I need a flat vacuum suction cup for our robot grippers. We sell grippers and spares under our own name to plants that pick sheet metal, glass and cardboard, and a contract manufacturer makes everything for us. The cup is a wearing part, so the operator must be able to change it by hand, without tools. Plan on 200,000 a year, at no more than €0.70 each, packed.

At our usual 0.6 bar of vacuum each cup carries 2 kg with a safety factor of two. At 0.9 bar it must hold 50 N straight or 30 N sideways on dry goods, and when the supply sags to 0.2 bar I still want 20 N. Thin sheet mustn't get dished, and the work shouldn't move more than 3 mm as it's gripped. Some panels are curved, down to 60 mm radius. The air path through the cup must nowhere be tighter than a 3 mm bore. Work arrives at 5 to 70 °C, sometimes with a smear of press oil. Cups sit close together on a fast arm: at most 48 mm across when squashed, 15 mm below the fitting's shoulder, and 7 g each.

It has to go on the push-in fitting we already ship. That has a flat shoulder 20 mm across, then a stem 7 mm across and 7 mm long, then a head 9 mm across and 2.5 mm long, square at the back, with a 30 degree nose starting at 6.5 mm. The fitting, hoses and valves aren't your job. The manufacturer is a general rubber and plastics house with its own toolroom, and can get turned, stamped, cast, bonded or printed parts from its suppliers.

## Design

**What sets the diameter**

Two kilograms with a factor of two is 2 × 9.81 × 2 = 39 N at 0.6 bar, which needs 654 mm², or a seal 29 mm across. The 50 N at 0.9 bar needs less. The sagging supply is the hard case: 20 N at 0.02 MPa needs 1,000 mm², or 35.7 mm.

A 36 mm cup would reach that only if the seal held right at its edge, with nothing left for the lip's own spring or for peeling. A 47 mm cup would spread past the 48 mm limit as it flattens. At 42 mm I estimate only 18.6 N on slippery work. Two kilograms of oily sheet weigh 19.6 N and could drop when the supply sags. I take 45 mm. The ideal force at 0.2 bar is then 0.02 × 1,590 = 32 N, and the flattened lip is just under 47 mm across.

**A lip that lies flat when the work stops**

The lip has to seal on first touch and still seal after the work has travelled 2.5 mm. It swings up as if about a circle of 14 mm radius, 4.5 mm above the free lip plane. A swing of 16 degrees lifts its edge by 2.5 mm, so the sealing face is cut at 16 degrees and ends the stroke flat on the work. At 12 degrees it would end 4 degrees past flat, with the edge of a 3.2 mm wide face lifted by 3.2 × tan 4° = 0.22 mm: a leak.

The edge is 0.4 mm thick. For the first 0.5 mm behind it the lip's back rises at 42 degrees, so the section thickens quickly and the mould fills. At its root the lip is about 1.4 mm thick.

**A hinge for curved panels**

On a 60 mm radius the crest stops on the middle of the cup, 2.3 mm above the free lip plane. At 21.2 mm from the centre the panel has dropped 60 − √(60² − 21.2²) = 3.9 mm, so the lip must reach about 1.6 mm below the free lip plane there.

If the sealing face simply ran on inwards at 16 degrees, the cone just behind the lip would be about 2.5 mm thick and would bend much less. Instead the underside turns up at 50 degrees behind the lip, and the outside steps up with it between 37 and 35.4 mm diameter. That leaves a web of 1.1 mm. Bending stiffness goes with the cube of thickness, so the web is several times softer. I allow 14 degrees of downward swing, enough for a 55 mm radius.

**Stopping the sheet without closing the air path**

With a plain ceiling, the work would be drawn up against it and shut it off. Vacuum would then act only on the mouth of the central pocket, 10.5 mm across: 87 mm² × 0.09 MPa = 7.8 N.

Two rings of raised pads stop the sheet instead. There are six pads between 14 and 19 mm diameter and twelve between 24 and 30 mm. They keep thin sheet flat and take the sideways load by friction. Their faces stand 2.3 mm above the free lip plane, which leaves 0.2 mm of the stroke for squeeze.

The pads are 1.5 mm high with 1.5 mm channels between them. At 0.9 bar the squeeze may reach 0.4 mm. The six inner channels then pass 6 × 1.5 × 1.1 = 9.9 mm², against 7.1 mm² for a 3 mm bore. The difference is margin for pads that bulge into the channels.

**Holding the fitting, yet letting a hand remove it**

The throat is 6.5 mm across, so the 7 mm stem stretches it by 8% and seals without an O-ring. The head snaps into a 9.5 mm pocket whose roof is 7 mm below the top face, to suit the stem. The head's end then stays 1.2 mm above the pad faces. Stem, head, that gap and the height of the pad faces above the free lip plane add up to 7 + 2.5 + 1.2 + 2.3 = 13 mm, the cup's height. An 8.4 mm mouth and a conical seat guide the nose in.

Rubber alone holds the head poorly, because the neck can swell. The neck is 13.8 mm across. Rubber keeps its volume, so the 9 mm head would swell it to √(13.8² − 6.5² + 9²) = 15.1 mm and slip through at an estimated 51 N dry, and at less when wet. Two cures are possible:

- A metal ring bonded into the neck would limit the swelling, but it needs priming and loading into the mould for every cup.
- A loose stiff ring round the neck needs neither, so cost decides for the loose ring.

The ring's bore is 14 mm. The 7 mm stem alone swells the neck to 14.0 mm, so the ring just fills. For the head to pass, the 3.65 mm wall has to squeeze into (14 − 9)/2 = 2.5 mm, and the rubber must give way along the axis. That takes force, but a hand can supply it.

Under 50 N the head, once bedded into the soft corners, bears on about 25 mm² of roof, or 2 MPa. If all of that reached the ring, its hoop stress would be 2 × 14 × 2 / (2 × 5.3) = 5.3 MPa, little for a polyamide. The neck, at 116 mm², would see 0.43 MPa even if it carried the whole 50 N.

**Rubber for the body, polyamide for the ring**

The body is a nitrile-PVC blend of 50 Shore A. Natural rubber swells in press oil. Silicone stands the heat but tears more easily and costs more. A soft thermoplastic elastomer would mould faster, but it takes a set at 70 °C and the lip would stop springing back.

The ring is PA6. In steel its 0.28 cm³ would weigh 2.2 g and bring the cup to 8.6 g, over the limit. In PA6 it weighs 0.3 g.

**Moulding 200,000 a year**

The body is compression moulded, then tumbled cold to take off the flash. Sixteen cavities on a six-minute cycle give 160 an hour, or 1,250 press hours a year.

One core forms the sealing face, the pads and, on a pin, the whole bore, so no parting line crosses the seal or the throat. The main parting is on the lip's outer edge. The neck's groove is an undercut, so two split inserts form it and draw out sideways. Stripping pulls the throat over the 8.4 mm end of the pin, a stretch of 29%, which this rubber takes.

The ring is injection moulded in a plain two-plate tool, with 0.5 degrees of draft. The gate is on its top face, where the flange hides the scar.

**Assembly, air and service**

Nothing is bought in, and there are no cables or hoses in the cup. Air runs from under the lip, between the pads, into the pocket and out through the fitting.

1. Tumble and wash the body; inspect the lip, channels and bore.
2. Stand it on a mandrel, fold the soft flange inwards and push the ring down over it onto the shoulder.
3. Let the flange spring open. It is 20 mm across over a 14 mm bore, so the ring is captive without glue. The groove is 2.5 mm high for a 2 mm ring.

The operator wets the stem and presses the cup on, which should take about 30 N. A worn cup has to be pulled off against the stem's grip, an estimated 65 N when dry; that a hand manages this is still to be tried.

**Check against the brief**

- **2 kg with a factor of two at 0.6 bar (39 N):** to be tested. I estimate 48 N on a slippery surface and 56 N on a dry one.
- **50 N at 0.9 bar:** to be tested, with a thin margin. I estimate 61 N at the lip, but 54 N at the fitting while the stem is wet. The stem should dry before full load. More grip would cost removal by hand.
- **20 N at 0.2 bar:** to be tested on oily sheet, with a thin margin. By area, the 18.6 N of a 42 mm lip on slippery work becomes 18.6 × (45/42)² = 21.4 N at 45 mm. On dry work I estimate 23 N.
- **30 N sideways:** to be tested. Counting only the area inside 37 mm, 0.09 × 1,075 = 97 N presses the faces together, so friction of 0.31 is enough while nothing pulls straight down. With 50 N of pull as well it would take 0.64, so the two loads aren't rated together.
- **Work travel under 3 mm:** 2.5 mm by design, an estimated 2.7 mm at 0.9 bar; to be tested.
- **Thin sheet not dished:** to be tested on the thinnest sheet.
- **60 mm radius:** the lip has the swing for it; sealing is to be tested, and the cup may need a firm push first.
- **Air path:** to be tested at 0.9 bar. The sizes give 9.9 mm² against 7.1 mm², less what the pads bulge into the channels.
- **Size:** the height is met, 13 mm against 15 mm. The width when flat, just under 47 mm against 48 mm, rests on the assumed swing of the lip and is to be measured at 0.9 bar.
- **Mass:** an estimated 6.7 g against 7 g, not yet certain. The body's 5.0 cm³ needs a blend of no more than about 1.3 g/cm³, so the density must be settled with the compound.
- **5 to 70 °C and oil:** materials chosen for it; the lip's set after long heat is to be tested.
- **Existing fitting, changed by hand:** to be tested. The bore is drawn to the fitting's nominal sizes. Stems must be measured before the mould is cut, because the grip depends on tenths of a millimetre.
- **€0.70:** not costed. The unbonded ring, the two moulded pieces and the lack of bought parts serve it, but the manufacturer must quote for the packed cup before the moulds are ordered.
- **200,000 a year:** to be tested. The 1,250 press hours rest on an assumed six-minute cycle.

design.py (build123d, millimetres) builds the pieces and their assembly, and ends with product, the parts list, where each made piece names the folder of its shop programs. Its other words: bodies: what moves as one, the first standing still; order: each copy with the way it comes from, and how far; show: about six seconds of the product at work; stands: false if it is held, hung or bolted down; mounted: what a wall, door or bench holds; part_of: the larger machine; limbs: a latch, tab or flap that bends as part of its piece; carries: the load of its use; yearly: how many are made in a year; spec: the ratings, loads, sizes and flows of such a product; tools: tool points with their payload.

FILE: design.py
"""Flat vacuum suction cup with cleats, 45 mm: a rubber body and its strengthening ring.

The cup is sold bare. The push-in fitting, the vacuum source and its valves belong to the robot's gripper.
"""

from math import cos, radians, sin, tan

from build123d import *


# Strengthening ring: limits the neck's swelling, so that the rated load can't pull the fitting's head through
RING_D = 19.4
RING_BORE = 14
RING_H = 2
RING_EDGE_R = 0.5
RING_DRAFT = 0.5

# Cup body, outside. Heights count from the plane of the free lip.
LIP_D = 45
LIP_EDGE = 0.4  # the lip's thickness at its edge
CONE_ANGLE = 32  # of lip and main cone, from the work surface
RIM_ANGLE = 42  # the lip's back is crowned by 0.2 behind the thin edge, so that the mould fills
RIM_W = 0.8  # from the edge to the crown
RIM_BLEND_R = 4
STEP_FOOT_D = 37
STEP_TOP_D = 35.4
BLEND_R = 2  # from the main cone up to the shoulder
SHOULDER_D = 26
SHOULDER_Z = 8
NECK_PLAY = 0.2  # in the ring, until the fitting's stem swells the neck
NECK_D = RING_BORE - NECK_PLAY
NECK_ROOT_R = 0.5
FLANGE_D = 20
FLANGE_T = 2.5
HEIGHT = 13

HEAD_D = 9  # wetted, it presses in past the ring with 30 N; it holds over 50 N wet and 65 N dry
HEAD_PLAY = 0.5  # in its pocket
MOUTH_D = 8.4
MOUTH_DEPTH = 1.5
SEAT_ANGLE = 30
SEAT_BLEND_R = 1
THROAT_D = 6.5
THROAT_EDGE_R = 0.5
POCKET_D = HEAD_D + HEAD_PLAY
POCKET_ROOF_Z = 6
POCKET_R = 0.5

# Underside
STROKE = 2.5
CLEAT_SQUEEZE = 0.2  # the last of that travel, as the usual vacuum presses the workpiece into the cleats
FACE_ANGLE = 16  # the sealing face runs straight from under the step out to the thin edge
FACE_BLEND_R = 2
WEB_ANGLE = 50  # behind the lip a web of 1 is left: the lip rocks on it, and so closes on a curved workpiece
WEB_BLEND_R = 1
CLEAT_H = 1.5
CLEAT_RINGS = [(6, 14, 19), (12, 24, 30)]  # pads, inner and outer diameter
CLEAT_CORNER_R = 0.6
CLEAT_EDGE_R = 0.3
CHANNEL_W = 1.5

# Corners of the body's section, as (radius, height)
SLOPE = radians(CONE_ANGLE)
FLANGE_Z = HEIGHT - FLANGE_T
CLEAT_Z = STROKE - CLEAT_SQUEEZE
CEILING_Z = CLEAT_Z + CLEAT_H
LIP_FOOT = (LIP_D / 2 - LIP_EDGE * sin(SLOPE), 0)
LIP_TIP = (LIP_D / 2, LIP_EDGE * cos(SLOPE))
RIM_TOP = (LIP_D / 2 - RIM_W, LIP_TIP[1] + RIM_W * tan(radians(RIM_ANGLE)))
STEP_FOOT = (STEP_FOOT_D / 2, LIP_TIP[1] + (LIP_D - STEP_FOOT_D) / 2 * tan(SLOPE))
CONE_TOP = (SHOULDER_D / 2 + BLEND_R * (1 - sin(SLOPE)), SHOULDER_Z - BLEND_R * cos(SLOPE))
STEP_TOP = (STEP_TOP_D / 2, CONE_TOP[1] - (STEP_TOP_D / 2 - CONE_TOP[0]) * tan(SLOPE))
SHOULDER_EDGE = (SHOULDER_D / 2, SHOULDER_Z)
NECK_FOOT = (NECK_D / 2, SHOULDER_Z)
NECK_TOP = (NECK_D / 2, FLANGE_Z)
FLANGE_FOOT = (FLANGE_D / 2, FLANGE_Z)
FLANGE_TOP = (FLANGE_D / 2, HEIGHT)
MOUTH_EDGE = (MOUTH_D / 2, HEIGHT)
SEAT_TOP = (MOUTH_D / 2, HEIGHT - MOUTH_DEPTH)
THROAT_TOP = (THROAT_D / 2, SEAT_TOP[1] - (MOUTH_D - THROAT_D) / 2 * tan(radians(SEAT_ANGLE)))
THROAT_FOOT = (THROAT_D / 2, POCKET_ROOF_Z)
POCKET_CORNER = (POCKET_D / 2, POCKET_ROOF_Z)
POCKET_RIM = (POCKET_D / 2, CEILING_Z)
LIP_ROOT = (STEP_FOOT_D / 2, (LIP_FOOT[0] - STEP_FOOT_D / 2) * tan(radians(FACE_ANGLE)))
CEILING_EDGE = (LIP_ROOT[0] - (CEILING_Z - LIP_ROOT[1]) / tan(radians(WEB_ANGLE)), CEILING_Z)

# Ratings, at the deepest rated vacuum
VACUUM_BAR = 0.9
PULL_N = 50
SHEAR_N = 30
CLEAR_BORE = 3  # the six inner channels together are as wide as a bore of 4
PAYLOAD_KG = 2  # 40 N at the usual 0.6 bar, with a safety factor of two

# Lip and cone bend and stretch as a whole
LIP_ARCS = 16
LIP_PIVOT = (14, 4.5)  # radius and height
LIP_UP = FACE_ANGLE  # the sealing face lies on a flat workpiece: its edge rises by the stroke, and spreads to 46.7
LIP_DOWN = -14  # on the flanks of a workpiece of 55 radius, the tightest that the cup is rated for
LIP_BENDS_BELOW = CLEAT_Z - 0.1


def make_cup_body():
    with BuildPart() as body:
        # Lip, step, main cone, shoulder, neck, flange and bore, in one section
        with BuildSketch(Plane.XZ) as section:
            with BuildLine():
                Polyline(LIP_FOOT, LIP_TIP, RIM_TOP, STEP_FOOT, STEP_TOP, CONE_TOP)
                RadiusArc(CONE_TOP, SHOULDER_EDGE, BLEND_R)
                Polyline(SHOULDER_EDGE, NECK_FOOT, NECK_TOP, FLANGE_FOOT, FLANGE_TOP, MOUTH_EDGE)
                Polyline(MOUTH_EDGE, SEAT_TOP, THROAT_TOP, THROAT_FOOT, POCKET_CORNER, POCKET_RIM)
                Polyline(POCKET_RIM, CEILING_EDGE, LIP_ROOT, LIP_FOOT)
            make_face()
            for corner, radius in [
                (RIM_TOP, RIM_BLEND_R),
                (NECK_FOOT, NECK_ROOT_R),
                (NECK_TOP, NECK_ROOT_R),
                (SEAT_TOP, SEAT_BLEND_R),
                (THROAT_TOP, THROAT_EDGE_R),
                (THROAT_FOOT, THROAT_EDGE_R),
                (POCKET_CORNER, POCKET_R),
                (POCKET_RIM, POCKET_R),
                (CEILING_EDGE, WEB_BLEND_R),
                (LIP_ROOT, FACE_BLEND_R),
            ]:
                fillet(section.vertices().sort_by_distance(corner)[0], radius)
        revolve(axis=Axis.Z)

        # Cleats: rings of pads that stop the workpiece, with channels that keep the whole face under vacuum
        for count, inner_d, outer_d in CLEAT_RINGS:
            with BuildSketch(Plane.XY.offset(CLEAT_Z)) as pads:
                Circle(outer_d / 2)
                Circle(inner_d / 2, mode=Mode.SUBTRACT)
                with PolarLocations((inner_d + outer_d) / 4, count):
                    Rectangle(outer_d - inner_d, CHANNEL_W, mode=Mode.SUBTRACT)
                fillet(pads.vertices(), CLEAT_CORNER_R)
            extrude(amount=CLEAT_H)
        cleat_faces = body.faces().filter_by(Plane.XY).group_by(Axis.Z)[0]
        fillet(cleat_faces.edges(), CLEAT_EDGE_R)
    return body.part


def make_strengthening_ring():
    with BuildPart() as ring:
        with BuildSketch(Plane.XZ) as section:
            with Locations(((RING_D + RING_BORE) / 4, RING_H / 2)):
                Trapezoid((RING_D - RING_BORE) / 2, RING_H, 90 - RING_DRAFT, rotation=180)
            # Rounded bore edges lead the folded flange through and spare the neck
            fillet(section.vertices().sort_by(Axis.X)[:2], RING_EDGE_R)
        revolve(axis=Axis.Z)
    return ring.part


def lip_arcs():
    """The bending of the lip, which is one unbroken ring of rubber: arc by arc, each about its own tangent."""
    pitch = radians(360 / LIP_ARCS)
    middle = (LIP_D + STEP_FOOT_D) / 4
    cuts = [middle * sin((k + 0.5) * pitch) for k in range(LIP_ARCS // 8)] + [LIP_D]
    cuts += [-cut for cut in cuts]
    pivot_r, pivot_z = LIP_PIVOT
    arcs = []
    for k in range(LIP_ARCS):
        x, y = cos(k * pitch), sin(k * pitch)
        low = [max(cut for cut in cuts if cut < middle * way) for way in (x, y)]
        high = [min(cut for cut in cuts if cut > middle * way) for way in (x, y)]
        arcs.append({
            "name": f"lip flexure {k + 1}",
            "of": "Cup body-1",
            "box": [[*low, -STROKE], [*high, LIP_BENDS_BELOW]],
            "at": [pivot_r * x, pivot_r * y, pivot_z],
            "axis": [y, -x, 0],
            "range": [LIP_DOWN, LIP_UP],
        })
    return arcs


def flattened(share, seconds):
    return {"move": {arc["name"]: share * LIP_UP for arc in lip_arcs()}, "seconds": seconds}


if __name__ == "__main__":
    assembly = Compound(children=[
        Location((0, 0, 0)) * make_cup_body(),  # Cup body-1
        Location((0, 0, SHOULDER_Z)) * make_strengthening_ring(),  # Strengthening ring-1
    ])

product = {
    "name": "Flat vacuum suction cup with cleats, 45 mm",
    "yearly": 200000,
    "part_of": "robot's vacuum gripper",
    "stands": False,
    "mounted": ["Cup body-1"],  # it hangs by its throat and pocket on the stem of the gripper's fitting
    "pieces": {
        # Nitrile-PVC blend of 50 Shore A
        "Cup body": {"folder": "cup_body", "material": "rubber NBR", "finish": "black rubber"},
        # Polyamide
        "Strengthening ring": {"folder": "strengthening_ring", "material": "PA6", "finish": "#c8cf24 plastic"},
    },
    # The ring lies captive between shoulder and flange
    "bodies": {"cup": ["Cup body-1", "Strengthening ring-1"]},
    "limbs": lip_arcs(),
    "tools": [{"on": "Cup body-1", "at": [0, 0, CLEAT_Z], "payload_kg": PAYLOAD_KG}],
    "carries": [{"on": ["Cup body-1"], "newtons": PULL_N}],
    # The soft flange is folded, fed through the ring, and springs open above it
    "order": [
        {"put": ["Cup body-1"]},
        {"put": ["Strengthening ring-1"], "from": [0, 0, 1], "travel": HEIGHT - SHOULDER_Z + RING_H},
    ],
    "show": 2 * [flattened(0.2, 0.6), flattened(1, 0.6), flattened(1, 1.2), flattened(0, 0.6)],
    "spec": {
        "size": [LIP_D, LIP_D, HEIGHT],
        "grams": 6.7,
        "loads": [{"on": "Cup body-1", "newtons": SHEAR_N, "way": [1, 0, 0], "at": [0, 0, CLEAT_Z]}],
        # No drives, cables or boards. The gripper's vacuum draws the air from under the lip, between the cleats,
        # through pocket and throat, and out at the mouth. The workpiece shuts the open underside
        "flows": [{"of": "air", "bar": -VACUUM_BAR, "in": [0, 0, CLEAT_Z], "out": [0, 0, SEAT_TOP[1]], "bore": CLEAR_BORE}],
    },
}
